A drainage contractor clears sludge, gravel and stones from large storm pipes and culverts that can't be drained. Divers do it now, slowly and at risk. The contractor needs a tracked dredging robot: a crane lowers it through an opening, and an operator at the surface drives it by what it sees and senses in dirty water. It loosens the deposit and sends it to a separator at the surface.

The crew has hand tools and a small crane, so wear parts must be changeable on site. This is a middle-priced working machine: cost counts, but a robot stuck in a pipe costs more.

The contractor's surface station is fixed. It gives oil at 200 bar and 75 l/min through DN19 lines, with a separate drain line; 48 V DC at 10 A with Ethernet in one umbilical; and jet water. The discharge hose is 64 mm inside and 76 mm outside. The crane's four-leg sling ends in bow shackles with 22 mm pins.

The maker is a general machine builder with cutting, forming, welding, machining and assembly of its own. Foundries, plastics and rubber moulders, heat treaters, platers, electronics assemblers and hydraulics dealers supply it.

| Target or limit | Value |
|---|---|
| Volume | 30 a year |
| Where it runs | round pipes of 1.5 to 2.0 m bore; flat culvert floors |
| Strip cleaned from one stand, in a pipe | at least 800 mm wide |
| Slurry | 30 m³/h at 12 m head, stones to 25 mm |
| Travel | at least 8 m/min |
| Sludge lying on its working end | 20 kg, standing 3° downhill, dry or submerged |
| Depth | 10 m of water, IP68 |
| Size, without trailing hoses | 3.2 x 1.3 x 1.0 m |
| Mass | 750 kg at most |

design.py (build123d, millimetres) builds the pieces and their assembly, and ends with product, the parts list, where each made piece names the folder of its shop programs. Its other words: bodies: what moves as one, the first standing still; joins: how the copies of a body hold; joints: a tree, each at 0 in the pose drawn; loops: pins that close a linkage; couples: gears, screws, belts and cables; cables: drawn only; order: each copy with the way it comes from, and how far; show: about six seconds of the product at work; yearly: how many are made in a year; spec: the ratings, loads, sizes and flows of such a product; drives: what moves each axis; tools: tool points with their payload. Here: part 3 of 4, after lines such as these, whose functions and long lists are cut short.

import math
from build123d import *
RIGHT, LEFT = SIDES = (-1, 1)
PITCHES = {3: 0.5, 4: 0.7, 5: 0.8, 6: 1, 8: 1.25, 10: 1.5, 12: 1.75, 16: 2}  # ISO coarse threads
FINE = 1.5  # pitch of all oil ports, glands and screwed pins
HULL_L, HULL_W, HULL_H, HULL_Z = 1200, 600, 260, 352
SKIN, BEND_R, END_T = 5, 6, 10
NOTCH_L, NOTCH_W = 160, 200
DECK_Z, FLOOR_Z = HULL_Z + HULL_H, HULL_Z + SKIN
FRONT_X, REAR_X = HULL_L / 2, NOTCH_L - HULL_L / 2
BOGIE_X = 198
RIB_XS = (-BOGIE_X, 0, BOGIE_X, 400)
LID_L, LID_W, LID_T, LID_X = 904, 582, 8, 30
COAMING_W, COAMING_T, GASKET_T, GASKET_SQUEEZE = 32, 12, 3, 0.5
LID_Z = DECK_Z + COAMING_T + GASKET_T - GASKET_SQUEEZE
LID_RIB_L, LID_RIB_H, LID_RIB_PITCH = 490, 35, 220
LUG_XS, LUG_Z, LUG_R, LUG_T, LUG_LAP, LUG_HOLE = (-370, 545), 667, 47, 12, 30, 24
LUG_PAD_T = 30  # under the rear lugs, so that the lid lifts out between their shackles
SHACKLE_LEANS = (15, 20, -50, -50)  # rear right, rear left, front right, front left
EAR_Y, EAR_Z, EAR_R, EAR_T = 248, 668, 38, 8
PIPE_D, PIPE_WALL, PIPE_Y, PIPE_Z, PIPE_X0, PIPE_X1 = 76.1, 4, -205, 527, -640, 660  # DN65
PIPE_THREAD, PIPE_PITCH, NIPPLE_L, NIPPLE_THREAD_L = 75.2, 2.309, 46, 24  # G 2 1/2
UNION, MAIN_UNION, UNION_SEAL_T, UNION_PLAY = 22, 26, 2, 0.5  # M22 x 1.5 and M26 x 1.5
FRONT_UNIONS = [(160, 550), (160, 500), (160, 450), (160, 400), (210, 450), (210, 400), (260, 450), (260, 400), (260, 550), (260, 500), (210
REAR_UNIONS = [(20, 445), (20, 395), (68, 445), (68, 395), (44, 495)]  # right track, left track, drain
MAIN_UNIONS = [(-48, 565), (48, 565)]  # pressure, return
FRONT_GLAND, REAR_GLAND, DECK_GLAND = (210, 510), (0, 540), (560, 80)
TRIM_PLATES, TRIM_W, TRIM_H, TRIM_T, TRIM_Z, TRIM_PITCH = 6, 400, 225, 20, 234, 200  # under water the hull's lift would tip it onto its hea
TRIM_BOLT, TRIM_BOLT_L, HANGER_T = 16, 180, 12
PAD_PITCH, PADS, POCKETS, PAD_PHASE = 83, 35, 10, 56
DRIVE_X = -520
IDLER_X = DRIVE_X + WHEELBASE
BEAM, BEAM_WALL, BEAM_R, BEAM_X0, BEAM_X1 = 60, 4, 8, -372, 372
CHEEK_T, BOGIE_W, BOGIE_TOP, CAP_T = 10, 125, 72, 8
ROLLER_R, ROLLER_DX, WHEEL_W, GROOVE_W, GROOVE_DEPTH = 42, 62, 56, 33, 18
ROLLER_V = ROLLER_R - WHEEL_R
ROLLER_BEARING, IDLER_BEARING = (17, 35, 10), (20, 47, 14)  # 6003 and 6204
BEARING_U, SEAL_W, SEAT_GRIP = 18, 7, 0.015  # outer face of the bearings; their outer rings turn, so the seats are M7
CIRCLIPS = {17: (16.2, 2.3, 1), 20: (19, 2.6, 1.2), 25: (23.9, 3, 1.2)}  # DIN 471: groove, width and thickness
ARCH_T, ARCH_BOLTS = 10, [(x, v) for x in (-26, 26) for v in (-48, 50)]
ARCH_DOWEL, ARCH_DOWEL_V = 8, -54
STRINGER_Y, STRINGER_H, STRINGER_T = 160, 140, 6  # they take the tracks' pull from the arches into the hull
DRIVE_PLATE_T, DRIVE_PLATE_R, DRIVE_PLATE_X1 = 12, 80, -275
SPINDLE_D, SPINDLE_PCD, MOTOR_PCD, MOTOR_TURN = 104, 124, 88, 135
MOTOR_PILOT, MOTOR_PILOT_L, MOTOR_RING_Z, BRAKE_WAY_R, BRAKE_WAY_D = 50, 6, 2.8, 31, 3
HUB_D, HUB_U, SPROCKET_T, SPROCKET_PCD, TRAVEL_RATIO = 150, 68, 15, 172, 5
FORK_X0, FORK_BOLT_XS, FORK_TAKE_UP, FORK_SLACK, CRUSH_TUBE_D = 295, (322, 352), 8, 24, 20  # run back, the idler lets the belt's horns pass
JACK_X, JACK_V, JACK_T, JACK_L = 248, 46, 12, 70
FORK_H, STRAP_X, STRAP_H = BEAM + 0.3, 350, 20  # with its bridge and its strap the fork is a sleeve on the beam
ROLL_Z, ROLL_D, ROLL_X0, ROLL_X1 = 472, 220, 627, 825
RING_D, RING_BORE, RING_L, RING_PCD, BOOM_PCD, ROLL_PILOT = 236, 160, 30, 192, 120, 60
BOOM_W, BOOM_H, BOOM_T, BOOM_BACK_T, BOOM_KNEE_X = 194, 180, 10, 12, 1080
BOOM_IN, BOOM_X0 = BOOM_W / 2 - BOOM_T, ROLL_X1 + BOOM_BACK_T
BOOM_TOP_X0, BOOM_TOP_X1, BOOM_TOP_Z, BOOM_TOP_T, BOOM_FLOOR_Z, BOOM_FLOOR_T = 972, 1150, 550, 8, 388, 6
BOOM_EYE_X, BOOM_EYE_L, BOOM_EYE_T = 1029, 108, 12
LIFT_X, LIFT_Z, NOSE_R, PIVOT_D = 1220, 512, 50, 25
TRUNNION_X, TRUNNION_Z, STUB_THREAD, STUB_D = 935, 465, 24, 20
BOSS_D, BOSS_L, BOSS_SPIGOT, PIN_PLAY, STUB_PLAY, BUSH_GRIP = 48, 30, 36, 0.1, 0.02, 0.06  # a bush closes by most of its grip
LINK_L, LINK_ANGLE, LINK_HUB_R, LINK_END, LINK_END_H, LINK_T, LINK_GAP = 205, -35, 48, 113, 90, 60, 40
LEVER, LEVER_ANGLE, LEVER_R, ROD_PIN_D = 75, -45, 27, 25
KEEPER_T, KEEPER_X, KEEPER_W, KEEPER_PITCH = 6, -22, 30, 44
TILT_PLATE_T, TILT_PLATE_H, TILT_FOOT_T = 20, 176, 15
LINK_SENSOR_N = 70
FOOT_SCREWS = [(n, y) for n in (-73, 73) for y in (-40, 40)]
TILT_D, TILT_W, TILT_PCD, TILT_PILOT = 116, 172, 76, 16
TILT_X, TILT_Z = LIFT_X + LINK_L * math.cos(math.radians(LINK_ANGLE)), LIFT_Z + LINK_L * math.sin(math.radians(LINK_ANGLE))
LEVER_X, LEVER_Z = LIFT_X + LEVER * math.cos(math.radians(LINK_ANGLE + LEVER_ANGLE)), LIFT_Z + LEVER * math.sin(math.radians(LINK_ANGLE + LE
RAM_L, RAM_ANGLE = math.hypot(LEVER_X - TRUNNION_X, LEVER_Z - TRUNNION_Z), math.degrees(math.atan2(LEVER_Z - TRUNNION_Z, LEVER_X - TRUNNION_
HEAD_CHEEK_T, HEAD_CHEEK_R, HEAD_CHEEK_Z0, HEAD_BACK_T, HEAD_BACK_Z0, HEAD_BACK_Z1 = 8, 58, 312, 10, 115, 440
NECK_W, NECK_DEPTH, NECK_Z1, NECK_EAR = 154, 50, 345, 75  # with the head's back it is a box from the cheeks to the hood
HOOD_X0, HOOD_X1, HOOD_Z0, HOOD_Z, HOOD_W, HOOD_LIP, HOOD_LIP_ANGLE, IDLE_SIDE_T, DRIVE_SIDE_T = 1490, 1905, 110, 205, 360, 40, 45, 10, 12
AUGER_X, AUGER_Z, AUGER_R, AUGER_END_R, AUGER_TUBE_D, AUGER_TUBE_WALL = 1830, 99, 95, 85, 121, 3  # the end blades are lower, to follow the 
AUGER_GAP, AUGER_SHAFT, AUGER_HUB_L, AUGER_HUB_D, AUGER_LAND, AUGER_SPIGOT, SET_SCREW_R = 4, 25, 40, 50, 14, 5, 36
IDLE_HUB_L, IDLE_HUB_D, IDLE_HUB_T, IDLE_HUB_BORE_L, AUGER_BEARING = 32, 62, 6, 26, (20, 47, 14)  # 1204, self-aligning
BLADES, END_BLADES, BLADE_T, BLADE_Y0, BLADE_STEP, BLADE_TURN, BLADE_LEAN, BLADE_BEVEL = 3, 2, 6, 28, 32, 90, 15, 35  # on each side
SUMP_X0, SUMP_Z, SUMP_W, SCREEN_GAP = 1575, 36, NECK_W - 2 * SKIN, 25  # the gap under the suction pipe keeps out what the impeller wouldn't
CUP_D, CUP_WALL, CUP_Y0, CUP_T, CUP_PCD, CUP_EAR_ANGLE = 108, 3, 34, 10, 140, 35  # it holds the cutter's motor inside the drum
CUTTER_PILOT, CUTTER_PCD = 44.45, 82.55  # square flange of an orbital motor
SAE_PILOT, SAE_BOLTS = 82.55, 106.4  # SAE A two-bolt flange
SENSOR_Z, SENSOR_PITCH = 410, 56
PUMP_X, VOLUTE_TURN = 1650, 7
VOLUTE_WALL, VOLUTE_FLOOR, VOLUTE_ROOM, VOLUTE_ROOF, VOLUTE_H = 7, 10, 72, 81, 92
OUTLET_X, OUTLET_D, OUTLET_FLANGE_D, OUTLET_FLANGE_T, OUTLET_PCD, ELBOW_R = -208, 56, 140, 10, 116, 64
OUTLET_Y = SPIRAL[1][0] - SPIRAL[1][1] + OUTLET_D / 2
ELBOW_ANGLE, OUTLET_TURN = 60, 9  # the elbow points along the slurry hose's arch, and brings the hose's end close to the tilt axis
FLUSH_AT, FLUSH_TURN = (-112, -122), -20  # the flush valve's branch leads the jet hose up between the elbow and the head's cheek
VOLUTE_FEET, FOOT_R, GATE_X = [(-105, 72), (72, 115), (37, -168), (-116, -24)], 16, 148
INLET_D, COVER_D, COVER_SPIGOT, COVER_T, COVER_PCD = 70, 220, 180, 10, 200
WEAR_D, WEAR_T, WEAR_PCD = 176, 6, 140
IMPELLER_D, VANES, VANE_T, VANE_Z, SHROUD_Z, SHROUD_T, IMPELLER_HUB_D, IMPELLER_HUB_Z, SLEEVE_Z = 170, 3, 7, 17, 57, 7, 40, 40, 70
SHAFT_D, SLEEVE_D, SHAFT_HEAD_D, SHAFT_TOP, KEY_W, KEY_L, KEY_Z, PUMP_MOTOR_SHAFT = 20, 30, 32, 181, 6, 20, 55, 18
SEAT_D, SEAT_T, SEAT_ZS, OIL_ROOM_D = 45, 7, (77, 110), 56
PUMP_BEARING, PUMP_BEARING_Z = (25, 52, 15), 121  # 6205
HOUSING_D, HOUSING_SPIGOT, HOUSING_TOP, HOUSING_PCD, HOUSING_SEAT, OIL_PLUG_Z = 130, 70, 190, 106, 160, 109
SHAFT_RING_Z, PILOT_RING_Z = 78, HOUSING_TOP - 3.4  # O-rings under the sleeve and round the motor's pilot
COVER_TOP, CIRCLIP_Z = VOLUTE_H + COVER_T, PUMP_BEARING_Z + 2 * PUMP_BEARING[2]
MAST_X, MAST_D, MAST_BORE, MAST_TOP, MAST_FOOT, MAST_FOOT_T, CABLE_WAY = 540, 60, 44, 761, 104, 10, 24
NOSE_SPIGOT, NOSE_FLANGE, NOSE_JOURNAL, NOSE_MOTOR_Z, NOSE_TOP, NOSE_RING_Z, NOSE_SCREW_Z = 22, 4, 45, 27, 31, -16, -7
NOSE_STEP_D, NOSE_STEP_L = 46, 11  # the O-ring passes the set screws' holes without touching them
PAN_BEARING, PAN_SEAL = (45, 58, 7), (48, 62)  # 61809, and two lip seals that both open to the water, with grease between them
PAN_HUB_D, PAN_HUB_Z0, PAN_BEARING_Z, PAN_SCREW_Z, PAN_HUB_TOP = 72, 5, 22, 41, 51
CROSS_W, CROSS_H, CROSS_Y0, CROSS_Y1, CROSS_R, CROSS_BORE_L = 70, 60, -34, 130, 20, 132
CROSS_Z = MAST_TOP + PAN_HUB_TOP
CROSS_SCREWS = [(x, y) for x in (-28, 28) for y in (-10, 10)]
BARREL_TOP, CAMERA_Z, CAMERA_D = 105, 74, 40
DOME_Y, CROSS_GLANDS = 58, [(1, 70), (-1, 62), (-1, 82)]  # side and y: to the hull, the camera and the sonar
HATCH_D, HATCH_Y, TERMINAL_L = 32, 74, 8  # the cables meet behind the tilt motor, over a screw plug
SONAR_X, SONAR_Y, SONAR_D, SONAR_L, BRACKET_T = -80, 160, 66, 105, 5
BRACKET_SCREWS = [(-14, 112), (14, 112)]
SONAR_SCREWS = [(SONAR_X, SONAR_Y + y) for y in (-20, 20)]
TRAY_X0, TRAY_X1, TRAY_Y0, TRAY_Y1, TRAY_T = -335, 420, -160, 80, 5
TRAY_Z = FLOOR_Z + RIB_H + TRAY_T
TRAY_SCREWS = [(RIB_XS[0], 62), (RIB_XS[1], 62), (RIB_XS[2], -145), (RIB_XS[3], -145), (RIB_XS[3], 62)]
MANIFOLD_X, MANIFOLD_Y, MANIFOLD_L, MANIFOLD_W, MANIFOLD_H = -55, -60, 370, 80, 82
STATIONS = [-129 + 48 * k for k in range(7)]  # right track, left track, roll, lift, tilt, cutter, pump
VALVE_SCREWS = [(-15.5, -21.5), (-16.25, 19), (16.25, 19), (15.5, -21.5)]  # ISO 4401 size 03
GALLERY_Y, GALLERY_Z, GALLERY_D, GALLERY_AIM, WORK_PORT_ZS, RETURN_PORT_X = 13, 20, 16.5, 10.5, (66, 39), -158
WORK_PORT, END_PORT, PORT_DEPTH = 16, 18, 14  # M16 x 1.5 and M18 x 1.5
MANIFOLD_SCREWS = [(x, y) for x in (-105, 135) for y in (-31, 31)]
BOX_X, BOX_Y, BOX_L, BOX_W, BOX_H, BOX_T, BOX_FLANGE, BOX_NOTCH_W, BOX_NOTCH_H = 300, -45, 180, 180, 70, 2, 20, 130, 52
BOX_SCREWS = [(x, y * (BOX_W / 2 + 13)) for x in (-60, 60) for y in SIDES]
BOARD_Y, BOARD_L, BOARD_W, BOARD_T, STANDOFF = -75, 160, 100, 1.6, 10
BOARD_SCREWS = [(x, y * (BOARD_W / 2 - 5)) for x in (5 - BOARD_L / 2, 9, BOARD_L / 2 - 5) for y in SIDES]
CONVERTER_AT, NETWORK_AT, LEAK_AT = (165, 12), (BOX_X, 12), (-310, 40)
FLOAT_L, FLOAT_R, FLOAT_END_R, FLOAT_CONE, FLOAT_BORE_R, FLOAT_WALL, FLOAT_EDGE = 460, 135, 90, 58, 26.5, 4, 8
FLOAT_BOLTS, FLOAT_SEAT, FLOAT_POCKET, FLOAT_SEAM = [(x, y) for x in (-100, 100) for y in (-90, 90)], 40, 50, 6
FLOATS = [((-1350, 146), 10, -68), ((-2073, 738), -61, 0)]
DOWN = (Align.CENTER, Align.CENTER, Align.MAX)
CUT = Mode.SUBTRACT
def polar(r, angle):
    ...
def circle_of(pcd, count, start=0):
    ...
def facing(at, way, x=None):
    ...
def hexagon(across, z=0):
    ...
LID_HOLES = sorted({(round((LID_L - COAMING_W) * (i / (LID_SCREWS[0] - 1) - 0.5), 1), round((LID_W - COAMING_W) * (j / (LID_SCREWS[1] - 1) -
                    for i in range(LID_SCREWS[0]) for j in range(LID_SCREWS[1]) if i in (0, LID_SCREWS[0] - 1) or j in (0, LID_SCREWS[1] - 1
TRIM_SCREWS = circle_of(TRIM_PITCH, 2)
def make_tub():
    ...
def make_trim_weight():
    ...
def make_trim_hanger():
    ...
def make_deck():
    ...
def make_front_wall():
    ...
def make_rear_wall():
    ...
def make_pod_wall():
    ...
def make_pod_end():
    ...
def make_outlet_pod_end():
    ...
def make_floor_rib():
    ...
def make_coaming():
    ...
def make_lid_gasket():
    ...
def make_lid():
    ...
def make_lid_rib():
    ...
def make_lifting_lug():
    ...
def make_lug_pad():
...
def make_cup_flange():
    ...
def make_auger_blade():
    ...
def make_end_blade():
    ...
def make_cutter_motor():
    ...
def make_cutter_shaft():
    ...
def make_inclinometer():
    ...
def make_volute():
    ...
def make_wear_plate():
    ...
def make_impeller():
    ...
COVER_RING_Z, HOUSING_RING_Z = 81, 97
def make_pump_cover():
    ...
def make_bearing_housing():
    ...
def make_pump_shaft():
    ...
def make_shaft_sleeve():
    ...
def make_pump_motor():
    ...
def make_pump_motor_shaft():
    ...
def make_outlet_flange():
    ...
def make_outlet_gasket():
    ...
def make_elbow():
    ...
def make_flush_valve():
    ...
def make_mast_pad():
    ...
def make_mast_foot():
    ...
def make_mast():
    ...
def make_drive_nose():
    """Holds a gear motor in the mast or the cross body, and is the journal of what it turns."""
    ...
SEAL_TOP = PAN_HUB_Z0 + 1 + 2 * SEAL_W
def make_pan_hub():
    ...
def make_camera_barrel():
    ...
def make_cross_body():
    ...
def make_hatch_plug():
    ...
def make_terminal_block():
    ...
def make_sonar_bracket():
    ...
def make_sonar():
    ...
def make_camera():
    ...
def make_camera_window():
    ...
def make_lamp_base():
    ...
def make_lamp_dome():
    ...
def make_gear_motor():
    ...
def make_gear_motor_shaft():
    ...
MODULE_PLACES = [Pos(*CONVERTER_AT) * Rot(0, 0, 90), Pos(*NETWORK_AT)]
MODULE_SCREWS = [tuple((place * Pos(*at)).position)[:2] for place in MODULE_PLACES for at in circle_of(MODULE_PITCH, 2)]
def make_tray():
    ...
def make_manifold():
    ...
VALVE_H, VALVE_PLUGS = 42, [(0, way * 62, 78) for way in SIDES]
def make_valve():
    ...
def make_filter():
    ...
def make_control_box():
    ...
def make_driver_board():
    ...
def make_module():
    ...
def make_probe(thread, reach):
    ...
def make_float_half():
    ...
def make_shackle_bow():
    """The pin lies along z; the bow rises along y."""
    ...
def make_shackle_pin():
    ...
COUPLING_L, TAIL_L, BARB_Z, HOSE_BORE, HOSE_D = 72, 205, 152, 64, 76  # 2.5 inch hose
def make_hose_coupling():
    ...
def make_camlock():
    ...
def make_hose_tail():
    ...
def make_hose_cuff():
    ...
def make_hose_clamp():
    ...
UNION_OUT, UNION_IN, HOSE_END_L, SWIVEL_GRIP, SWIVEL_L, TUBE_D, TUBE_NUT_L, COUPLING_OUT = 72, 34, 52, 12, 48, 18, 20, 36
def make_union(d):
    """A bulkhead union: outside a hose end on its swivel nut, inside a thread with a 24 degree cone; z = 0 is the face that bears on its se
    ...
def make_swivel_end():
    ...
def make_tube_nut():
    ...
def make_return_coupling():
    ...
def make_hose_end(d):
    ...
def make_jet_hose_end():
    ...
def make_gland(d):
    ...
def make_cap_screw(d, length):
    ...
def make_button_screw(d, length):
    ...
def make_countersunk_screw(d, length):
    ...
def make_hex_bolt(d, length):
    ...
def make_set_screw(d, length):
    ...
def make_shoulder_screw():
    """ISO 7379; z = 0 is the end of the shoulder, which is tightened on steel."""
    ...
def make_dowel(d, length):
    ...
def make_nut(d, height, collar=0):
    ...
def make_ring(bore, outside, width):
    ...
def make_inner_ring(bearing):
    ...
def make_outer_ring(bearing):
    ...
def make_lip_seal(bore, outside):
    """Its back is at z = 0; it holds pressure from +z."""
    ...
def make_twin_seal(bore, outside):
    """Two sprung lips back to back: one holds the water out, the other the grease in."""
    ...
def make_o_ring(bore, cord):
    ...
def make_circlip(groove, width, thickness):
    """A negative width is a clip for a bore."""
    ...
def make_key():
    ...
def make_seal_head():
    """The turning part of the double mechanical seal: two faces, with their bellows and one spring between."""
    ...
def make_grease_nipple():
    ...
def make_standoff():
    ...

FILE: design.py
def make_port_plug():
    with BuildPart() as plug:
        Cylinder(END_PORT / 2, 10, align=DOWN)
        extrude(hexagon(8), -5, mode=CUT)
    return plug.part


# ---------------------------------------------------------------- places

X, Y, Z = Vector(1, 0, 0), Vector(0, 1, 0), Vector(0, 0, 1)
FLIP = Rot(180, 0, 0)


def lift(z):
    return Pos(0, 0, z)


def spread(place, points, z=0):
    return [place * Pos(*at, z) for at in points]


def across_at(x, y=0, z=FLOOR_Z):
    """A plate across the robot, thick toward +x."""
    return facing((x, y, z), X, Y)


def along_at(x, y, z):
    """A plate along the robot, thick toward -y."""
    return facing((x, y, z), -Y, X)


def in_track(side, u0=0, u1=0, x=0, v=0):
    """A plate in a track's plane, from u0 to u1."""
    return facing(track_point(side, x, v, u0 if side == RIGHT else u1), X.cross(upward(side)), X)


def on_axle(side, x, v, u, way=1, turn=0):
    """A round piece on an axle of a track; its z points outward, or inward if way is -1."""
    along, up = polar(1, turn)
    return facing(track_point(side, x, v, u), outward(side) * way, X * along + upward(side) * up)


def cross_track(side, x):
    """A plate across a track's beam, thick toward +x."""
    return facing(track_point(side, x, JACK_V, 0), X, upward(side).cross(X))


FACE_U, CHEEK_U = BEAM / 2, BEAM / 2 + CHEEK_T
BOGIES = [(side, way * BOGIE_X) for side in SIDES for way in SIDES]
ROLLERS = [(side, x + way * ROLLER_DX, ROLLER_V) for side, x in BOGIES for way in SIDES]
IDLERS = [(side, IDLER_X, 0) for side in SIDES]


def at_both_ends(wheels, u):
    return [on_axle(side, x, v, way * u, way) for side, x, v in wheels for way in SIDES]


pads_at = [in_track(side) * place for side in SIDES for place in PAD_PLACES]
pad_screws_at = [in_track(side) * place for side in SIDES for place in BELT_HOLES]
spindles_at = [on_axle(side, DRIVE_X, 0, 0, turn=MOTOR_TURN) for side in SIDES]
hubs_at = [on_axle(side, DRIVE_X, 0, 0, turn=SPROCKET_TURN) for side in SIDES]
travel_motors_at = [place * lift(SPINDLE_U) for place in spindles_at]

LID = Pos(LID_X, 0, LID_Z)
LUGS = [(x, side, HULL_W / 2 + pad + LUG_T / 2) for x, pad in zip(LUG_XS, (LUG_PAD_T, 0)) for side in SIDES]
shackles_at = [along_at(x, side * y, LUG_Z) * Rot(0, 0, -lean) * Rot(0, 180 * (side > 0), 0) for (x, side, y), lean in zip(LUGS, SHACKLE_LEANS)]
FRONT_NIPPLE, REAR_NIPPLE = facing((PIPE_X1, PIPE_Y, PIPE_Z), X, Y), facing((PIPE_X0, PIPE_Y, PIPE_Z), -X, Z)
ON_THREAD = lift(NIPPLE_L - NIPPLE_THREAD_L)
front_unions_at = [facing((FRONT_X + UNION_SEAL_T, y, z), X, Y) for y, z in FRONT_UNIONS]
rear_unions_at = [facing((REAR_X - UNION_SEAL_T, y, z), -X, Y) for y, z in REAR_UNIONS]
main_unions_at = [facing((REAR_X - UNION_SEAL_T, y, z), -X, Y) for y, z in MAIN_UNIONS]
INSIDE_WALL = lift(-UNION_SEAL_T - END_T) * FLIP
INSIDE_END = lift(SWIVEL_GRIP - UNION_IN) * FLIP
TRIM = across_at(REAR_X, 0, TRIM_Z)
MAST_GLAND = Pos(MAST_X, 0, DECK_Z - SKIN) * FLIP
JET_UNION = facing((-FRONT_X, EAR_Y, EAR_Z), -X, Y)
JET_END = facing((EAR_T - FRONT_X, EAR_Y, EAR_Z), X, Y)

ROLL = across_at(ROLL_X0, 0, ROLL_Z)
BOOM_BACK = across_at(ROLL_X1, 0, ROLL_Z)
roll_bolts_at = [facing((FRONT_X - END_T, y, ROLL_Z + z), -X, Y) for y, z in circle_of(RING_PCD, 8, 22.5)]
LINK = along_at(LIFT_X, 0, LIFT_Z) * Rot(0, 0, LINK_ANGLE)
RAM = along_at(TRUNNION_X, 0, TRUNNION_Z) * Rot(0, 0, RAM_ANGLE)
trunnions_at = [facing((TRUNNION_X, side * BOOM_W / 2, TRUNNION_Z), Y * side, X) for side in SIDES]
ROD_PIN = along_at(LEVER_X, 0, LEVER_Z)
TILT_PLATE = LINK * facing((LINK_END, 0, 0), X, Y)
TILT = LINK * Pos(LINK_L, 0)
HEAD = along_at(TILT_X, 0, TILT_Z)
PIVOT = facing((LIFT_X, 0, LIFT_Z), Y, X)
KEEPER = PIVOT * lift(BOOM_W / 2)

PUMP = Pos(PUMP_X, 0, HOOD_Z) * Rot(0, 0, VOLUTE_TURN)

OUTLET = PUMP * Pos(OUTLET_X, OUTLET_Y, VOLUTE_H) * Rot(0, 0, OUTLET_TURN - VOLUTE_TURN)
OUTLET_FLANGE = OUTLET * lift(0.8)
ELBOW = OUTLET_FLANGE * lift(OUTLET_FLANGE_T)
ELBOW_NIPPLE = ELBOW * Pos(-ELBOW_R, 0) * Rot(0, -ELBOW_ANGLE, 0) * Pos(ELBOW_R, 0)
FLUSH = PUMP * Pos(*FLUSH_AT, VOLUTE_H) * Rot(0, 0, FLUSH_TURN)
PUMP_MOTOR, ROTOR = PUMP * lift(HOUSING_TOP), Pos(PUMP_X, 0, HOOD_Z)
AUGER = facing((AUGER_X, 0, AUGER_Z), Y, X)
CUTTER_MOTOR = facing((AUGER_X, CUP_Y0 + CUP_T, AUGER_Z), Y, -X)
CUP_FLANGE = CUTTER_MOTOR * lift(CUP_L)
AUGER_END = facing((AUGER_X, -HOOD_W / 2, AUGER_Z), Y, X)
IDLE_HUB = AUGER_END * lift(AUGER_GAP) * FLIP
stub_pins_at = trunnions_at + [AUGER_END * FLIP * lift(BOSS_L)]
blades_at, end_blades_at = ([AUGER * Rot(0, 0, BLADE_TURN * k + 90 * side) * lift(side * (BLADE_Y0 + BLADE_STEP * k)) * Rot(side * BLADE_LEAN, 0, 0) * lift(-BLADE_T / 2) for side in SIDES for k in ks]
                            for ks in (range(BLADES), range(BLADES, BLADES + END_BLADES)))
SENSOR = across_at(HOOD_X0, 0, SENSOR_Z)
LINK_SENSOR = TILT_PLATE * facing((LINK_SENSOR_N, 0, 0), -Z, Y)

PAN = Pos(MAST_X, 0, MAST_TOP)
CROSS = Pos(MAST_X, 0, CROSS_Z)
CAMERA_TILT = along_at(MAST_X, CROSS_Y0, CROSS_Z + CROSS_H / 2)
CAMERA = CAMERA_TILT * facing((0, 0, CAMERA_Z), X, Y)
CAMERA_JOINTS = [PAN, CAMERA_TILT]
cross_glands_at = [CROSS * facing((way * CROSS_W / 2, y, CROSS_H / 2), X * way, Y) for way, y in CROSS_GLANDS]
TERMINALS = CROSS * facing((0, CROSS_Y0 + CROSS_BORE_L, CROSS_H / 2), -Y, X)

TRAY = lift(TRAY_Z)
MANIFOLD = Pos(MANIFOLD_X, MANIFOLD_Y, TRAY_Z)
valves_at = [MANIFOLD * Pos(x, 0, MANIFOLD_H) for x in STATIONS]
work_ports_at = [MANIFOLD * facing((x, MANIFOLD_W / 2, z), Y, X) for x in STATIONS for z in WORK_PORT_ZS]
RETURN_PORT = MANIFOLD * facing((RETURN_PORT_X, MANIFOLD_W / 2, GALLERY_Z), Y, X)
FILTER = MANIFOLD * facing((-MANIFOLD_L / 2, -GALLERY_Y, GALLERY_Z), -X, -Y)
PRESSURE_SENSOR = MANIFOLD * facing((MANIFOLD_L / 2, -GALLERY_Y, GALLERY_Z), X, Y)
BOARD = Pos(BOX_X, BOARD_Y, TRAY_Z + STANDOFF)

floats_at = [Pos(*at, FLOAT_R) * Rot(0, 0, heading) * Rot(roll, 0, 0) for at, heading, roll in FLOATS]
float_bolts_at = [place * Pos(*at) for place in floats_at for at in FLOAT_BOLTS]


if __name__ == "__main__":
    def copy(piece, places):
        return [place * piece for place in places]

    assembly = Compound(children=[
        lift(HULL_Z) * make_tub(),  # Tub-1
        *copy(make_floor_rib(), [Pos(x, 0, FLOOR_Z) for x in RIB_XS]),  # Floor rib
        across_at(FRONT_X - END_T) * make_front_wall(),  # Front wall-1
        across_at(REAR_X) * make_rear_wall(),  # Rear wall-1
        *copy(make_pod_wall(), [along_at(-FRONT_X, y, FLOOR_Z) for y in (-NOTCH_W / 2, NOTCH_W / 2 + SKIN)]),  # Pod wall
        across_at(-FRONT_X) * make_pod_end(),  # Pod end-1
        facing((SKIN - FRONT_X, 0, FLOOR_Z), -X, -Y) * make_outlet_pod_end(),  # Outlet pod end-1
        facing((PIPE_X0, PIPE_Y, PIPE_Z), X, Y) * make_slurry_pipe(),  # Slurry pipe-1
        *copy(make_pipe_nipple(), [FRONT_NIPPLE, REAR_NIPPLE]),  # Pipe nipple
        lift(DECK_Z - SKIN) * make_deck(),  # Deck-1
        Pos(LID_X, 0, DECK_Z) * make_coaming(),  # Coaming-1
        *copy(make_lug_pad(), [Pos(LUG_XS[0], side * (HULL_W + LUG_PAD_T) / 2, DECK_Z) for side in SIDES]),  # Lug pad
        *copy(make_lifting_lug(), [along_at(x, side * y + LUG_T / 2, LUG_Z) for x, side, y in LUGS]),  # Lifting lug
        across_at(-FRONT_X, EAR_Y, EAR_Z) * make_jet_ear(),  # Jet ear-1
        across_at(FRONT_X, 0, ROLL_Z) * make_roll_ring(),  # Roll ring-1
        *copy(make_arch(), [across_at(way * BOGIE_X - ARCH_T / 2, 0, HULL_Z) for way in SIDES]),  # Arch
        *copy(make_stringer(), [along_at(0, side * STRINGER_Y + STRINGER_T / 2, HULL_Z - STRINGER_H / 2) for side in SIDES]),  # Stringer
        *copy(make_arch_pad(), [in_track(side, -CHEEK_U - ARCH_T, -CHEEK_U, x) for side, x in BOGIES]),  # Arch pad
        Pos(MAST_X, 0, DECK_Z) * make_mast_pad(),  # Mast pad-1
        Pos(MAST_X, 0, DECK_Z + MAST_FOOT_T) * make_mast_foot(),  # Mast foot-1
        PAN * make_mast(),  # Mast-1
        Pos(LID_X, 0, DECK_Z + COAMING_T - GASKET_SQUEEZE / 2) * make_lid_gasket(),  # Lid gasket-1
        LID * make_lid(),  # Lid-1
        *copy(make_lid_rib(), [across_at(LID_X + k * LID_RIB_PITCH - LID_T / 2, 0, LID_Z) for k in (-1, 0, 1)]),  # Lid rib
        *copy(make_button_screw(8, 20), spread(LID, LID_HOLES, LID_T)),  # Lid screw
        *copy(make_shackle_bow(), shackles_at),  # Shackle bow
        *copy(make_shackle_pin(), shackles_at),  # Shackle pin
        *copy(make_hose_coupling(), [FRONT_NIPPLE * ON_THREAD, ELBOW_NIPPLE * ON_THREAD]),  # Hose coupling
        REAR_NIPPLE * ON_THREAD * make_camlock(),  # Camlock-1
        REAR_NIPPLE * ON_THREAD * make_hose_tail(),  # Hose tail-1
        REAR_NIPPLE * ON_THREAD * make_hose_cuff(),  # Hose cuff-1
        *copy(make_hose_clamp(), [REAR_NIPPLE * ON_THREAD * lift(TAIL_L - z) * Rot(0, 0, turn) for z, turn in ((48, -120), (22, 60))]),  # Hose clamp
        *copy(make_union(UNION), front_unions_at + rear_unions_at + [JET_UNION]),  # Union
        *copy(make_union(MAIN_UNION), main_unions_at),  # Main union
        *copy(make_ring(UNION + 0.1, 30, UNION_SEAL_T), [place * FLIP for place in front_unions_at + rear_unions_at]),  # Union seal
        *copy(make_ring(MAIN_UNION + 0.1, 35, UNION_SEAL_T), [place * FLIP for place in main_unions_at]),  # Main union seal
        *copy(make_nut(UNION, 7), [place * INSIDE_WALL for place in front_unions_at + rear_unions_at]),  # Union nut
        *copy(make_nut(MAIN_UNION, 8), [place * INSIDE_WALL for place in main_unions_at]),  # Main union nut
        *copy(make_swivel_end(), [place * INSIDE_END for place in front_unions_at + rear_unions_at]),  # Swivel end
        *copy(make_tube_nut(), [place * INSIDE_END for place in main_unions_at]),  # Tube nut
        TRIM * make_trim_hanger(),  # Trim hanger-1
        *copy(make_trim_weight(), [TRIM * lift(-TRIM_T * (k + 1)) for k in range(TRIM_PLATES)]),  # Trim weight
        *copy(make_hex_bolt(TRIM_BOLT, TRIM_BOLT_L), spread(TRIM, TRIM_SCREWS, HANGER_T)),  # Trim screw
        *copy(make_ring(17, 30, 3), spread(TRIM * FLIP, TRIM_SCREWS, TRIM_PLATES * TRIM_T)),  # Trim washer
        *copy(make_nut(TRIM_BOLT, 14.8, 4.8), spread(TRIM * FLIP, TRIM_SCREWS, TRIM_PLATES * TRIM_T + 3)),  # Trim nut
        JET_END * make_jet_hose_end(),  # Jet hose end-1
        facing((REAR_X, *REAR_GLAND), -X, Y) * make_gland(20),  # Umbilical gland-1
        facing((FRONT_X, *FRONT_GLAND), X, Y) * make_gland(16),  # Front gland-1
        *copy(make_gland(12), [Pos(*DECK_GLAND, DECK_Z), *cross_glands_at, MAST_GLAND]),  # Camera gland

        *copy(make_track_beam(), [in_track(side) for side in SIDES]),  # Track beam
        *copy(make_crush_tube(), [on_axle(side, x, 0, 0) for side in SIDES for x in FORK_BOLT_XS]),  # Crush tube
        *copy(make_drive_plate(), [in_track(side, -FACE_U - DRIVE_PLATE_T, -FACE_U, DRIVE_X) for side in SIDES]),  # Drive plate
        *copy(make_bogie_cheek(), [in_track(side, FACE_U, CHEEK_U, x) for side, x in BOGIES]),  # Bogie cheek
        *copy(make_inner_bogie_cheek(), [in_track(side, -CHEEK_U, -FACE_U, x) for side, x in BOGIES]),  # Inner bogie cheek
        *copy(make_bogie_cap(), [facing(track_point(side, x, BOGIE_TOP, 0), upward(side), X) for side, x in BOGIES]),  # Bogie cap
        *copy(make_dowel(ARCH_DOWEL, CHEEK_T + ARCH_T), [on_axle(side, x, ARCH_DOWEL_V, -FACE_U, -1) for side, x in BOGIES]),  # Arch dowel
        *copy(make_jack_lug(), [cross_track(side, JACK_X) for side in SIDES]),  # Jack lug
        *copy(make_hex_bolt(12, JACK_L), [cross_track(side, JACK_X + JACK_T + JACK_L) for side in SIDES]),  # Jack screw
        *copy(make_nut(12, 6), [cross_track(side, FORK_X0 + JACK_T) for side in SIDES]),  # Jack nut
        *copy(make_fork_plate(), [in_track(side, *u, IDLER_X) for side in SIDES for u in ((-CHEEK_U, -FACE_U), (FACE_U, CHEEK_U))]),  # Fork plate
        *copy(make_fork_bridge(), [cross_track(side, FORK_X0) for side in SIDES]),  # Fork bridge
        *copy(make_fork_strap(), [cross_track(side, STRAP_X) * Pos(0, -JACK_V - (FORK_H + STRAP_H) / 2) for side in SIDES]),  # Fork strap
        *copy(make_ring(13, 24, 2.5), at_both_ends([(side, x, 0) for side in SIDES for x in FORK_BOLT_XS], CHEEK_U)),  # Fork washer
        *copy(make_hex_bolt(12, 100), [on_axle(side, x, 0, CHEEK_U + 2.5) for side in SIDES for x in FORK_BOLT_XS]),  # Fork bolt
        *copy(make_nut(12, 10.8, 3.6), [on_axle(side, x, 0, -CHEEK_U - 2.5, -1) for side in SIDES for x in FORK_BOLT_XS]),  # Fork nut
        *copy(make_roller(), [on_axle(*at, 0) for at in ROLLERS]),  # Roller
        *copy(make_roller_axle(), [on_axle(*at, 0) for at in ROLLERS]),  # Roller axle
        *copy(make_inner_ring(ROLLER_BEARING), at_both_ends(ROLLERS, BEARING_U - ROLLER_BEARING[2])),  # Roller inner ring
        *copy(make_outer_ring(ROLLER_BEARING), at_both_ends(ROLLERS, BEARING_U - ROLLER_BEARING[2])),  # Roller outer ring
        *copy(make_circlip(*CIRCLIPS[ROLLER_BEARING[0]]), at_both_ends(ROLLERS, BEARING_U + 0.15)),  # Roller circlip
        *copy(make_twin_seal(*ROLLER_BEARING[:2]), at_both_ends(ROLLERS, (WHEEL_W - SEAL_W) / 2 - 0.6)),  # Roller seal
        *copy(make_idler(), [on_axle(*at, 0) for at in IDLERS]),  # Idler
        *copy(make_idler_axle(), [on_axle(*at, 0) for at in IDLERS]),  # Idler axle
        *copy(make_inner_ring(IDLER_BEARING), at_both_ends(IDLERS, BEARING_U - IDLER_BEARING[2])),  # Idler inner ring
        *copy(make_outer_ring(IDLER_BEARING), at_both_ends(IDLERS, BEARING_U - IDLER_BEARING[2])),  # Idler outer ring
        *copy(make_circlip(*CIRCLIPS[IDLER_BEARING[0]]), at_both_ends(IDLERS, BEARING_U + 0.15)),  # Idler circlip
        *copy(make_twin_seal(*IDLER_BEARING[:2]), at_both_ends(IDLERS, (WHEEL_W - SEAL_W) / 2 - 0.6)),  # Idler seal
        *copy(make_button_screw(10, 25), at_both_ends(ROLLERS + IDLERS, CHEEK_U)),  # Axle screw
        *copy(make_reducer_spindle(), spindles_at),  # Reducer spindle
        *copy(make_reducer_hub(), hubs_at),  # Reducer hub
        *copy(make_reducer_sun(), spindles_at),  # Reducer sun
        *copy(make_travel_motor(), travel_motors_at),  # Travel motor
        *copy(make_travel_motor_shaft(), travel_motors_at),  # Travel motor shaft
        *copy(make_o_ring(MOTOR_PILOT - 2.5, 1.5), [place * lift(MOTOR_RING_Z) for place in travel_motors_at]),  # Motor O-ring
        *copy(make_o_ring(4, 1.5), [place * Pos(BRAKE_WAY_R, 0, -BRAKE_RING_DEPTH / 2) for place in travel_motors_at]),  # Brake O-ring
        *copy(make_cap_screw(8, 25), [at * FLIP for place in spindles_at for at in spread(place, circle_of(SPINDLE_PCD, 8, 22.5), -FACE_U - DRIVE_PLATE_T)]),  # Spindle screw
        *copy(make_cap_screw(8, 20), [at * FLIP for place in travel_motors_at for at in spread(place, circle_of(MOTOR_PCD, 4, 45), -10)]),  # Travel motor screw
        *copy(make_sprocket(), [place * lift(HUB_FLANGE_U) for place in hubs_at]),  # Sprocket
        *copy(make_cap_screw(8, 25), [at for place in hubs_at for at in spread(place, circle_of(SPROCKET_PCD, POCKETS), SPROCKET_T / 2)]),  # Sprocket screw
        *copy(make_track_belt(), [in_track(side) for side in SIDES]),  # Track belt
        *copy(make_track_pad(), pads_at),  # Track pad
        *copy(make_shoulder_screw(), pad_screws_at),  # Pad screw
        *copy(make_cap_screw(10, 20), [on_axle(side, x + dx, v, -CHEEK_U - ARCH_T, -1) for side, x in BOGIES for dx, v in ARCH_BOLTS]),  # Arch screw

        ROLL * make_roll_actuator(),  # Roll actuator-1
        ROLL * make_roll_flange(),  # Roll flange-1
        *copy(make_ring(12.1, 18, 1.5), roll_bolts_at),  # Bonded seal
        *copy(make_cap_screw(12, 55), [place * lift(1.5) for place in roll_bolts_at]),  # Roll screw
        BOOM_BACK * make_boom_back(),  # Boom back-1
        along_at(LIFT_X, -BOOM_IN, LIFT_Z) * make_boom_side(),  # Boom side-1
        along_at(LIFT_X, BOOM_W / 2, LIFT_Z) * make_keeper_boom_side(),  # Keeper boom side-1
        Pos(BOOM_TOP_X0, 0, BOOM_TOP_Z) * make_boom_top(),  # Boom top-1
        Pos(BOOM_X0, 0, BOOM_FLOOR_Z) * make_boom_floor(),  # Boom floor-1
        along_at(BOOM_EYE_X, BOOM_EYE_T / 2, BOOM_TOP_Z + BOOM_TOP_T) * make_boom_eye(),  # Boom eye-1
        *copy(make_cap_screw(12, 25), spread(BOOM_BACK, circle_of(BOOM_PCD, 12, 15), BOOM_BACK_T)),  # Boom screw
        RAM * make_lift_cylinder(),  # Lift cylinder-1
        RAM * Pos(RAM_L, 0) * make_lift_rod(),  # Lift rod-1
        *copy(make_pin_boss(), trunnions_at),  # Pin boss
        AUGER_END * make_pin_boss(),  # Auger boss-1
        *copy(make_stub_pin(), stub_pins_at),  # Stub pin
        *copy(make_link_cheek(), [LINK * lift(z) for z in (LINK_GAP / 2, -LINK_Y)]),  # Link cheek
        *copy(make_pivot_bush(), [facing((LIFT_X, side * LINK_Y, LIFT_Z), Y * side, X) for side in SIDES]),  # Pivot bush
        PIVOT * make_pivot_pin(),  # Pivot pin-1
        KEEPER * make_keeper_plate(),  # Keeper plate-1
        *copy(make_cap_screw(8, 16), spread(KEEPER, KEEPER_HOLES, KEEPER_T)),  # Keeper screw
        *copy(make_grease_nipple(), [facing((LIFT_X, end, LIFT_Z), Y * side, X) for side, end in zip(SIDES, PIVOT_ENDS)] + [place * lift(STUB_HEAD) for place in stub_pins_at]),  # Grease nipple
        ROD_PIN * lift(LINK_Y) * make_rod_pin(),  # Rod pin-1
        ROD_PIN * lift(LINK_Y + ROD_PIN_CLIP + 0.05) * make_circlip(*CIRCLIPS[ROD_PIN_D]),  # Rod pin circlip-1
        TILT_PLATE * make_tilt_plate(),  # Tilt plate-1
        LINK_SENSOR * make_inclinometer(),  # Link inclinometer-1
        TILT * make_tilt_actuator(),  # Tilt actuator-1
        HEAD * make_tilt_shaft(),  # Tilt shaft-1
        *copy(make_cap_screw(12, 30), spread(TILT_PLATE, FOOT_SCREWS, TILT_PLATE_T + TILT_FOOT_T)),  # Foot screw

        *copy(make_head_cheek(), [HEAD * lift(z) for z in (TILT_W / 2, -TILT_W / 2 - HEAD_CHEEK_T)]),  # Head cheek
        *copy(make_cap_screw(10, 20), [facing((TILT_X + x, side * (TILT_W / 2 + HEAD_CHEEK_T), TILT_Z + z), Y * side, X) for side in SIDES for x, z in TILT_SCREWS]),  # Head screw
        across_at(HOOD_X0 - HEAD_BACK_T, 0, HOOD_Z) * make_head_back(),  # Head back-1
        facing((HOOD_X0 - HEAD_BACK_T - NECK_DEPTH, 0, HEAD_BACK_Z0), X, Z) * make_neck(),  # Neck-1
        Pos(HOOD_X0, 0, HOOD_Z) * make_hood(),  # Hood-1
        facing((AUGER_X + TROUGH_BACK, 0, AUGER_Z), X, -Z) * make_trough(),  # Trough-1
        *copy(make_hood_rib(), [along_at(AUGER_X, y, AUGER_Z) for y in (-SUMP_W / 2, SUMP_W / 2 + SKIN)]),  # Hood rib
        Pos(SUMP_X0, 0, SUMP_Z - SKIN) * make_sump(),  # Sump-1
        Pos(PUMP_X, 0) * make_suction_pipe(),  # Suction pipe-1
        along_at(AUGER_X, -HOOD_W / 2, AUGER_Z) * make_idle_hood_side(),  # Idle hood side-1
        along_at(AUGER_X, HOOD_W / 2 + DRIVE_SIDE_T, AUGER_Z) * make_drive_hood_side(),  # Drive hood side-1
        SENSOR * make_inclinometer(),  # Inclinometer-1
        *copy(make_cap_screw(5, 12), [at for place in (SENSOR, LINK_SENSOR) for at in spread(place, circle_of(SENSOR_PITCH, 2), 5)]),  # Inclinometer screw
        *copy(make_auger_tube(), [AUGER * turn * lift(AUGER_LAND / 2) for turn in (FLIP, Pos())]),  # Auger tube
        AUGER * make_drive_hub(),  # Drive hub-1
        AUGER * facing((KEYWAY_R - 0.33 + 16, 0, 0), X) * make_set_screw(8, 16),  # Auger set screw-1
        IDLE_HUB * make_idle_hub(),  # Idle hub-1
        IDLE_HUB * lift(AUGER_BEARING_Z) * make_inner_ring(AUGER_BEARING),  # Auger inner ring-1
        IDLE_HUB * lift(AUGER_BEARING_Z) * make_outer_ring(AUGER_BEARING),  # Auger outer ring-1
        IDLE_HUB * lift(AUGER_SEAL_Z) * make_lip_seal(*AUGER_BEARING[:2]),  # Auger seal-1
        *copy(make_auger_blade(), blades_at),  # Auger blade
        *copy(make_end_blade(), end_blades_at),  # End blade
        CUTTER_MOTOR * make_motor_cup(),  # Motor cup-1
        CUTTER_MOTOR * lift(-CUP_T) * make_cup_floor(),  # Cup floor-1
        CUP_FLANGE * make_cup_flange(),  # Cup flange-1
        *copy(make_cap_screw(8, 20), spread(CUP_FLANGE, CUP_SCREWS, CUP_T)),  # Cup screw
        CUTTER_MOTOR * make_cutter_motor(),  # Cutter motor-1
        CUTTER_MOTOR * Rot(0, 0, 180) * make_cutter_shaft(),  # Cutter shaft-1
        *copy(make_cap_screw(10, 25), spread(CUTTER_MOTOR * FLIP, circle_of(CUTTER_PCD, 4, 45), CUP_T)),  # Cutter motor screw
        PUMP * make_volute(),  # Volute-1
        *copy(make_cap_screw(10, 20), [at * FLIP for at in spread(PUMP, VOLUTE_FEET, -SKIN)]),  # Volute bolt
        *copy(make_wear_plate(), [PUMP * lift(VOLUTE_FLOOR), PUMP * lift(VOLUTE_ROOM) * FLIP]),  # Wear plate
        *copy(make_countersunk_screw(6, 14), [at for place in (PUMP * lift(VOLUTE_FLOOR), PUMP * lift(VOLUTE_ROOM) * FLIP) for at in spread(place, circle_of(WEAR_PCD, 3), WEAR_T)]),  # Wear plate screw
        PUMP * make_pump_cover(),  # Pump cover-1
        PUMP * lift(COVER_RING_Z) * make_o_ring(175, 3),  # Cover O-ring-1
        *copy(make_cap_screw(8, 20), spread(PUMP, circle_of(COVER_PCD, 6), COVER_TOP)),  # Cover screw
        PUMP * make_bearing_housing(),  # Bearing housing-1
        PUMP * lift(HOUSING_RING_Z) * make_o_ring(66.5, 2),  # Housing O-ring-1
        *copy(make_cap_screw(8, 70), spread(PUMP, circle_of(HOUSING_PCD, 4, 45), HOUSING_SEAT)),  # Housing screw
        PUMP * facing((0, -HOUSING_D / 2, OIL_PLUG_Z), -Y, X) * make_set_screw(8, 8),  # Oil plug-1
        ROTOR * make_pump_shaft(),  # Pump shaft-1
        *copy(make_inner_ring(PUMP_BEARING), [PUMP * lift(PUMP_BEARING_Z + k * PUMP_BEARING[2]) for k in (0, 1)]),  # Pump inner ring

        *copy(make_outer_ring(PUMP_BEARING), [PUMP * lift(PUMP_BEARING_Z + k * PUMP_BEARING[2]) for k in (0, 1)]),  # Pump outer ring
        PUMP * lift(CIRCLIP_Z + 0.05) * make_circlip(55, -4.7, 2),  # Pump circlip-1
        PUMP * lift(SHAFT_RING_Z) * make_o_ring(17.5, 1.5),  # Shaft O-ring-1
        PUMP * lift(PILOT_RING_Z) * make_o_ring(82, 1.5),  # Pilot O-ring-1
        PUMP * make_shaft_sleeve(),  # Shaft sleeve-1
        *copy(make_ring(SLEEVE_D + 1.5, SEAT_D + 0.08, SEAT_T), [PUMP * lift(z) for z in SEAT_ZS]),  # Seal seat
        PUMP * lift((sum(SEAT_ZS) + SEAT_T) / 2) * make_seal_head(),  # Seal head-1
        ROTOR * Pos(SHAFT_D / 2 - 3.5, 0, KEY_Z) * make_key(),  # Impeller key-1
        ROTOR * make_impeller(),  # Impeller-1
        PUMP * lift(IMPELLER_HUB_Z - 4) * make_ring(8.4, 26, 4),  # Impeller washer-1
        PUMP * lift(IMPELLER_HUB_Z - 4) * FLIP * make_cap_screw(8, 20),  # Impeller screw-1
        PUMP_MOTOR * make_pump_motor(),  # Pump motor-1
        ROTOR * lift(HOUSING_TOP) * make_pump_motor_shaft(),  # Pump motor shaft-1
        *copy(make_cap_screw(10, 30), spread(PUMP_MOTOR, circle_of(SAE_BOLTS, 2), 14)),  # Pump motor screw
        OUTLET * lift(-0.1) * make_outlet_gasket(),  # Outlet gasket-1
        OUTLET_FLANGE * make_outlet_flange(),  # Outlet flange-1
        ELBOW * make_elbow(),  # Elbow-1
        ELBOW_NIPPLE * make_pipe_nipple(),  # Elbow nipple-1
        *copy(make_hex_bolt(10, 25), spread(OUTLET_FLANGE, circle_of(OUTLET_PCD, 4, 45), OUTLET_FLANGE_T)),  # Outlet bolt
        FLUSH * make_flush_valve(),  # Flush valve-1

        *copy(make_drive_nose(), CAMERA_JOINTS),  # Drive nose
        *copy(make_o_ring(41.5, 1.5), [place * lift(NOSE_RING_Z) for place in CAMERA_JOINTS]),  # Nose O-ring
        *copy(make_gear_motor(), [place * lift(NOSE_MOTOR_Z) for place in CAMERA_JOINTS]),  # Gear motor
        *copy(make_gear_motor_shaft(), [place * lift(NOSE_MOTOR_Z) for place in CAMERA_JOINTS]),  # Gear motor shaft
        *copy(make_cap_screw(3, 10), [at for place in CAMERA_JOINTS for at in spread(place, circle_of(28, 4, 45), NOSE_TOP)]),  # Gear motor screw
        *copy(make_set_screw(5, 6), [place * facing(Z * NOSE_SCREW_Z, way * side) * lift(NOSE_STEP_D / 2 + 5.93) for place, way in zip(CAMERA_JOINTS, (Y, X)) for side in SIDES]),  # Nose set screw
        *copy(make_inner_ring(PAN_BEARING), [place * lift(PAN_BEARING_Z) for place in CAMERA_JOINTS]),  # Camera inner ring
        *copy(make_outer_ring(PAN_BEARING), [place * lift(PAN_BEARING_Z) for place in CAMERA_JOINTS]),  # Camera outer ring
        *copy(make_lip_seal(*PAN_SEAL), [place * lift(SEAL_TOP - k * SEAL_W) * FLIP for place in CAMERA_JOINTS for k in (0, 1)]),  # Camera seal
        *copy(make_set_screw(5, 30), [place * facing((0, 33, PAN_SCREW_Z), Y, X) for place in CAMERA_JOINTS]),  # Hub set screw
        PAN * make_pan_hub(),  # Pan hub-1
        CROSS * make_cross_body(),  # Cross body-1
        TERMINALS * make_terminal_block(),  # Terminal block-1
        CROSS * Pos(0, HATCH_Y) * FLIP * make_hatch_plug(),  # Hatch plug-1
        *copy(make_cap_screw(5, 60), spread(CROSS, CROSS_SCREWS, CROSS_H - 9)),  # Cross body screw
        CAMERA_TILT * make_camera_barrel(),  # Camera barrel-1
        CAMERA * make_camera(),  # Camera-1
        CAMERA * make_camera_window(),  # Camera window-1
        CAMERA_TILT * lift(CAMERA_Z + CAMERA_D / 2 + 9.95) * make_set_screw(6, 10),  # Camera set screw-1
        CROSS * Pos(0, DOME_Y, CROSS_H) * make_lamp_base(),  # Lamp base-1
        CROSS * Pos(0, DOME_Y, CROSS_H) * make_lamp_dome(),  # Lamp dome-1
        CROSS * lift(-BRACKET_T) * make_sonar_bracket(),  # Sonar bracket-1
        CROSS * Pos(SONAR_X, SONAR_Y) * make_sonar(),  # Sonar-1
        *copy(make_cap_screw(5, 12), [at * FLIP for at in spread(CROSS, BRACKET_SCREWS + SONAR_SCREWS, -BRACKET_T)]),  # Bracket screw

        lift(TRAY_Z - TRAY_T) * make_tray(),  # Tray-1
        *copy(make_cap_screw(8, 16), spread(TRAY, TRAY_SCREWS)),  # Tray screw
        MANIFOLD * make_manifold(),  # Manifold-1
        *copy(make_cap_screw(8, 20), [at * FLIP for at in spread(MANIFOLD, MANIFOLD_SCREWS, -TRAY_T)]),  # Manifold screw
        *copy(make_valve(), valves_at[:2]),  # Valve
        *copy(make_valve(), valves_at[2:5]),  # Arm valve
        valves_at[5] * make_valve(),  # Cutter valve-1
        valves_at[6] * make_valve(),  # Pump valve-1
        *copy(make_cap_screw(5, 50), [at for place in valves_at for at in spread(place, VALVE_SCREWS, VALVE_H)]),  # Valve screw
        *copy(make_hose_end(WORK_PORT), work_ports_at),  # Hose end
        RETURN_PORT * make_return_coupling(),  # Return coupling-1
        *copy(make_port_plug(), [MANIFOLD * facing((way * MANIFOLD_L / 2, GALLERY_Y, GALLERY_Z), X * way, Y) for way in SIDES]),  # Port plug
        FILTER * make_filter(),  # Filter-1
        PRESSURE_SENSOR * make_probe(END_PORT, 12),  # Pressure sensor-1
        TRAY * Pos(*LEAK_AT) * make_probe(12, 27),  # Leak sensor-1
        *copy(make_standoff(), spread(BOARD, BOARD_SCREWS, -STANDOFF)),  # Standoff
        BOARD * make_driver_board(),  # Driver board-1
        *copy(make_cap_screw(3, 6), spread(BOARD, BOARD_SCREWS, BOARD_T)),  # Board screw
        TRAY * MODULE_PLACES[0] * make_module(),  # Converter-1
        TRAY * MODULE_PLACES[1] * make_module(),  # Network module-1
        TRAY * Pos(BOX_X, BOX_Y) * make_control_box(),  # Control box-1
        *copy(make_cap_screw(4, 8), spread(TRAY, MODULE_SCREWS, 3) + spread(TRAY * Pos(BOX_X, BOX_Y), BOX_SCREWS, BOX_T)),  # Module screw

        *copy(make_float_half(), [place * turn for place in floats_at for turn in (Pos(), FLIP)]),  # Float half
        *copy(make_ring(10.5, 20, 2), [place * turn * lift(FLOAT_SEAT) for place in float_bolts_at for turn in (Pos(), FLIP)]),  # Float washer
        *copy(make_hex_bolt(10, 100), [place * lift(FLOAT_SEAT + 2) for place in float_bolts_at]),  # Float bolt
        *copy(make_nut(10, 8.4, 3), [place * FLIP * lift(FLOAT_SEAT + 2) for place in float_bolts_at]),  # Float nut
    ])


# ---------------------------------------------------------------- product

YELLOW, BLACK, RED, STEEL, SILVER = "#f0a41c paint", "#1b1d22 paint", "#8c1f28 paint", "stainless steel", "aluminium"
S235, S355, INOX, ALU = "mild steel S235", "structural steel S355", "stainless steel 304", "aluminium 6061-T6"


def made(material, finish, *names):
    return {name: {"folder": name.lower().replace(" ", "_"), "material": material, "finish": finish} for name in names}


def standard(size, *names, finish=STEEL):
    return {name: {"bought": size, "finish": finish} for name in names}


def unit(name, finish, grams, *threads, material="steel"):
    return {"bought": name, "finish": finish, "material": material, "grams": grams, **({"threads": list(threads)} if threads else {})}


def thread(d, place, length, pitch=None, male=False):
    """A thread that runs from a place down its z."""
    return {"male": male, "d": d, "pitch": pitch or PITCHES[d], "from": point(place), "to": point(place, 0, 0, -length)}


def point(place, *at):
    return [round(v, 3) for v in (place * Pos(*(at or (0, 0, 0)))).position]


def axis(place, way=1):
    return [round(way * v, 6) for v in place.z_axis.direction]


def some(name, *numbers):
    return [f"{name}-{k}" for k in numbers]


def run(name, count, group=0):
    """The copies of a piece that come in groups of count: those of one group."""
    return some(name, *range(group * count + 1, (group + 1) * count + 1))


REDUCER = "planetary hub reducer 5:1, 550 N m, taper roller bearings, face seals, spring-applied brake with its oil way in the motor flange"
TRAVEL_MOTOR = "hydraulic orbital motor 50 cm3, 210 bar, with counterbalance valve, 165 bar cross reliefs, brake-release shuttle and hose ends"
CUTTER = "hydraulic orbital motor 125 cm3, 210 bar, square flange, high-pressure shaft seal, dirt seal, end ports with elbows, 170 bar cross reliefs, 25 mm keyed shaft"
ROLL_UNIT, TILT_UNIT = "helical hydraulic rotary actuator with stop tubes for 90 deg, 1300 N m at 160 bar, rated 210 bar, flange mount, counterbalance valve", "helical hydraulic rotary actuator with stop tubes for 60 deg, 700 N m at 160 bar, rated 210 bar, foot mount, counterbalance valve"
CYLINDER = "hydraulic cylinder 50/30 x 80, 210 bar, bronze-bushed trunnion and rod eye with grease nipple, load-holding valve"
PUMP_DRIVE = "hydraulic gear motor 16 cm3, 210 bar, case drain, 165 bar relief and make-up valve, SAE A, 18 mm keyed shaft"
VALVE = "pressure-compensated proportional solenoid valve 4/3, ISO 4401 size 03, spring centred, 24 V 0.8 A coils"
GEAR_MOTOR, SHACKLE = "24 V DC gear motor with battery-free multi-turn absolute encoder (SSI), planetary 100:1, 36 mm, 40 rpm, 3 N m, 1 A", "bow shackle 4.75 t, 22 mm screw pin"
PUMP_SEAL, CAMLOCK, CAMERA_UNIT, LAMP = "double mechanical shaft seal 30 mm, silicon carbide, FKM", "cam-lever hose coupling DN65, 2.5 inch BSP, with hose tail", "IP68 camera 1080p with LED ring, 24 V 6 W", "IP68 LED dome lamp 24 V 10 W, M12 stud with O-ring"
SWIVEL_BEARING, INCLINOMETER = "self-aligning ball bearing 1204, 20 x 47 x 14", "two-axis inclinometer, CAN, 24 V 1 W, IP68"
PIPE_SOCKET = thread(PIPE_THREAD, FLIP, NIPPLE_THREAD_L, PIPE_PITCH)

pieces = {
    **made(S355, YELLOW, "Tub", "Floor rib", "Front wall", "Rear wall", "Pod wall", "Pod end", "Outlet pod end", "Deck", "Coaming", "Jet ear", "Roll ring", "Mast pad", "Mast foot", "Mast"),
    **made(S355, YELLOW, "Lifting lug", "Lug pad", "Arch", "Stringer", "Arch pad", "Pin boss", "Boom back", "Boom side", "Keeper boom side", "Boom top", "Boom floor", "Boom eye", "Link cheek", "Keeper plate"),
    **made(S355, "#fbbc22 paint", "Lid", "Lid rib"),
    **made(INOX, YELLOW, "Slurry pipe", "Pipe nipple"),
    "Elbow nipple": {"folder": "pipe_nipple", "material": INOX, "finish": RED},
    **made(S235, RED, "Outlet flange"),
    **made(S355, BLACK, "Track beam", "Drive plate", "Bogie cheek", "Inner bogie cheek", "Bogie cap", "Jack lug", "Fork plate", "Fork bridge", "Fork strap", "Tilt plate", "Head cheek", "Head back", "Idle hood side", "Drive hood side",
           "Neck", "Hood", "Trough", "Hood rib", "Sump", "Suction pipe", "Auger tube", "Drive hub", "Idle hub", "Motor cup", "Cup floor", "Cup flange", "Crush tube", "Trim hanger"),
    "Auger boss": {"folder": "pin_boss", "material": S355, "finish": BLACK},
    **made(S235, BLACK, "Trim weight"),
    **made("wear steel 450 HB", BLACK, "Sprocket", "Auger blade", "End blade", "Wear plate"),
    **made("steel C45", BLACK, "Roller"),
    **made(ALU, "#24262b paint", "Idler"),
    **made(INOX, STEEL, "Pump shaft", "Shaft sleeve"),
    **made("stainless steel 420", STEEL, "Roller axle", "Idler axle", "Stub pin", "Pivot pin", "Rod pin"),
    **made("phosphor bronze", "bronze", "Pivot bush"),
    **made("TPU", "#8fa04e plastic", "Track pad"),
    **made("rubber NBR", "black rubber", "Lid gasket", "Outlet gasket"),
    **made("ductile iron", "#2a2530 paint", "Volute"),
    **made("tool steel O1", "steel", "Impeller"),
    **made(ALU, "#45465a paint", "Pump cover", "Bearing housing"),
    **made(ALU, SILVER, "Drive nose", "Pan hub", "Cross body", "Camera barrel", "Manifold"),
    **made("aluminium 5052-H32", SILVER, "Tray", "Control box"),
    **made(INOX, STEEL, "Sonar bracket"),
    **made("FR4", "green", "Driver board"),
    **made("HDPE", "#e0281c plastic", "Float half"),

    **standard("ISO7380 M8x20", "Lid screw"), **standard("ISO7380 M10x25", "Axle screw"), **standard("ISO2338 8x20", "Arch dowel"),
    **standard("ISO4762 M3x6", "Board screw"), **standard("ISO4762 M3x10", "Gear motor screw"), **standard("ISO4762 M4x8", "Module screw"),
    **standard("ISO4762 M5x12", "Inclinometer screw", "Bracket screw"), **standard("ISO4762 M5x50", "Valve screw"), **standard("ISO4762 M5x60", "Cross body screw"),
    **standard("ISO4762 M8x16", "Keeper screw", "Tray screw"), **standard("ISO4762 M8x20", "Impeller screw", "Travel motor screw", "Cover screw", "Manifold screw", "Cup screw"),
    **standard("ISO4762 M8x25", "Spindle screw"), **standard("ISO4762 M8x25", "Sprocket screw", finish=BLACK), **standard("ISO4762 M8x70", "Housing screw"),
    **standard("ISO4762 M10x20", "Arch screw", "Head screw", "Volute bolt"), **standard("ISO4762 M10x25", "Cutter motor screw"), **standard("ISO4762 M10x30", "Pump motor screw"),
    **standard("ISO4762 M12x25", "Boom screw", finish=YELLOW), **standard("ISO4762 M12x30", "Foot screw"), **standard("ISO4762 M12x55", "Roll screw"),
    **standard("ISO10642 M6x14", "Wear plate screw"), **standard("ISO4017 M16x180", "Trim screw"), **standard("ISO7040 M16", "Trim nut"), **standard("ISO7089 M16", "Trim washer"),
    **standard("ISO4017 M10x25", "Outlet bolt"), **standard("ISO4017 M10x100", "Float bolt"),
    **standard("ISO4017 M12x70", "Jack screw", finish=BLACK), **standard("ISO4017 M12x100", "Fork bolt", finish=BLACK),
    **standard("ISO4026 M5x6", "Nose set screw"), **standard("ISO4026 M6x10", "Camera set screw"), **standard("ISO4026 M8x16", "Auger set screw"),
    **standard("ISO4035 M12", "Jack nut", finish=BLACK), **standard("ISO7040 M12", "Fork nut"), **standard("ISO7040 M10", "Float nut"), **standard("ISO7089 M10", "Float washer"), **standard("ISO7089 M12", "Fork washer", finish=BLACK),
    **standard("BEARING 6003", "Roller inner ring", "Roller outer ring"), **standard("BEARING 6204", "Idler inner ring", "Idler outer ring"), **standard("BEARING 6205", "Pump inner ring", "Pump outer ring"),
    **standard("ORING 175x3", "Cover O-ring", finish="black rubber"), **standard("ORING 66.5x2", "Housing O-ring", finish="black rubber"), **standard("ORING 41.5x1.5", "Nose O-ring", finish="black rubber"),
    **standard("ORING 17.5x1.5", "Shaft O-ring", finish="black rubber"), **standard("ORING 82x1.5", "Pilot O-ring", finish="black rubber"),
    **standard("ORING 47.5x1.5", "Motor O-ring", finish="black rubber"), **standard("ORING 4x1.5", "Brake O-ring", finish="black rubber"),
    "Pad screw": unit("shoulder screw 10 x 10, M8, ISO 7379, 12.9, zinc flake ISO 10683", "zinc flake steel", 20.4, thread(8, lift(-2.8), 10.2, male=True), material="alloy steel 12.9"),
    "Auger inner ring": unit(SWIVEL_BEARING, STEEL, 42), "Auger outer ring": unit(SWIVEL_BEARING, STEEL, 78), "Auger seal": unit("rotary shaft seal 20 x 47 x 7, nbr", "black rubber", 17, material="rubber"),
    "Camera inner ring": unit("thin section ball bearing 61809, 45 x 58 x 7", STEEL, 14), "Camera outer ring": unit("thin section ball bearing 61809, 45 x 58 x 7", STEEL, 26),
    "Roller seal": unit("twin-lip rotary shaft seal 17 x 35 x 7, type DC, grease packed, nbr", "black rubber", 10, material="rubber"),
    "Idler seal": unit("twin-lip rotary shaft seal 20 x 47 x 7, type DC, grease packed, nbr", "black rubber", 17, material="rubber"),
    "Camera seal": unit("rotary shaft seal 48 x 62 x 7, nbr", "black rubber", 15, material="rubber"),
    "Seal seat": unit(PUMP_SEAL, "#303030 plastic", 18, material="silicon carbide"), "Seal head": unit(PUMP_SEAL, STEEL, 80),
    "Union seal": unit("bonded seal M22, 22.7 x 30 x 2, nitrile", STEEL, 5), "Main union seal": unit("bonded seal M26, 26.7 x 35 x 2, nitrile", STEEL, 6),
    "Union nut": unit("bulkhead lock nut M22 x 1.5", STEEL, 22, thread(UNION, lift(7), 7, FINE)), "Main union nut": unit("bulkhead lock nut M26 x 1.5", STEEL, 37, thread(MAIN_UNION, lift(8), 8, FINE)),
    "Roller circlip": unit("external circlip DIN 471 17 x 1", STEEL, 1), "Idler circlip": unit("external circlip DIN 471 20 x 1.2", STEEL, 1),
    "Bonded seal": unit("self-centring bonded seal M12, 12.7 x 18 x 1.5, nitrile", STEEL, 2), "Impeller washer": unit("heavy washer 8.4 x 26 x 4, A4", STEEL, 15),
    "Rod pin circlip": unit("external circlip DIN 471 25 x 1.2", STEEL, 2), "Pump circlip": unit("internal circlip DIN 472 52 x 2", STEEL, 8),
    "Impeller key": unit("parallel key DIN 6885 A 6 x 6 x 20", STEEL, 5),
    "Grease nipple": unit("grease nipple DIN 71412 M6", "brass", 3, thread(6, Pos(), 5.5, male=True)),
    "Standoff": unit("hexagon standoff M3 x 10, male and female", "brass", 2, thread(3, Pos(), 6, male=True), thread(3, lift(STANDOFF), 7), material="brass"),
    "Hub set screw": unit("set screw ISO 4026 M5 x 30, A4, with all-round sealing and locking coat", STEEL, 4, thread(5, Pos(), 30, male=True)),
    "Oil plug": unit("taper screw plug DIN 906 M8 x 1, sealant coated", STEEL, 2, thread(8, Pos(), 8, 1, True)),
    "Port plug": unit("taper screw plug DIN 906 M18 x 1.5, sealant coated", "zinc steel", 16, thread(END_PORT, Pos(), 10, FINE, True)),
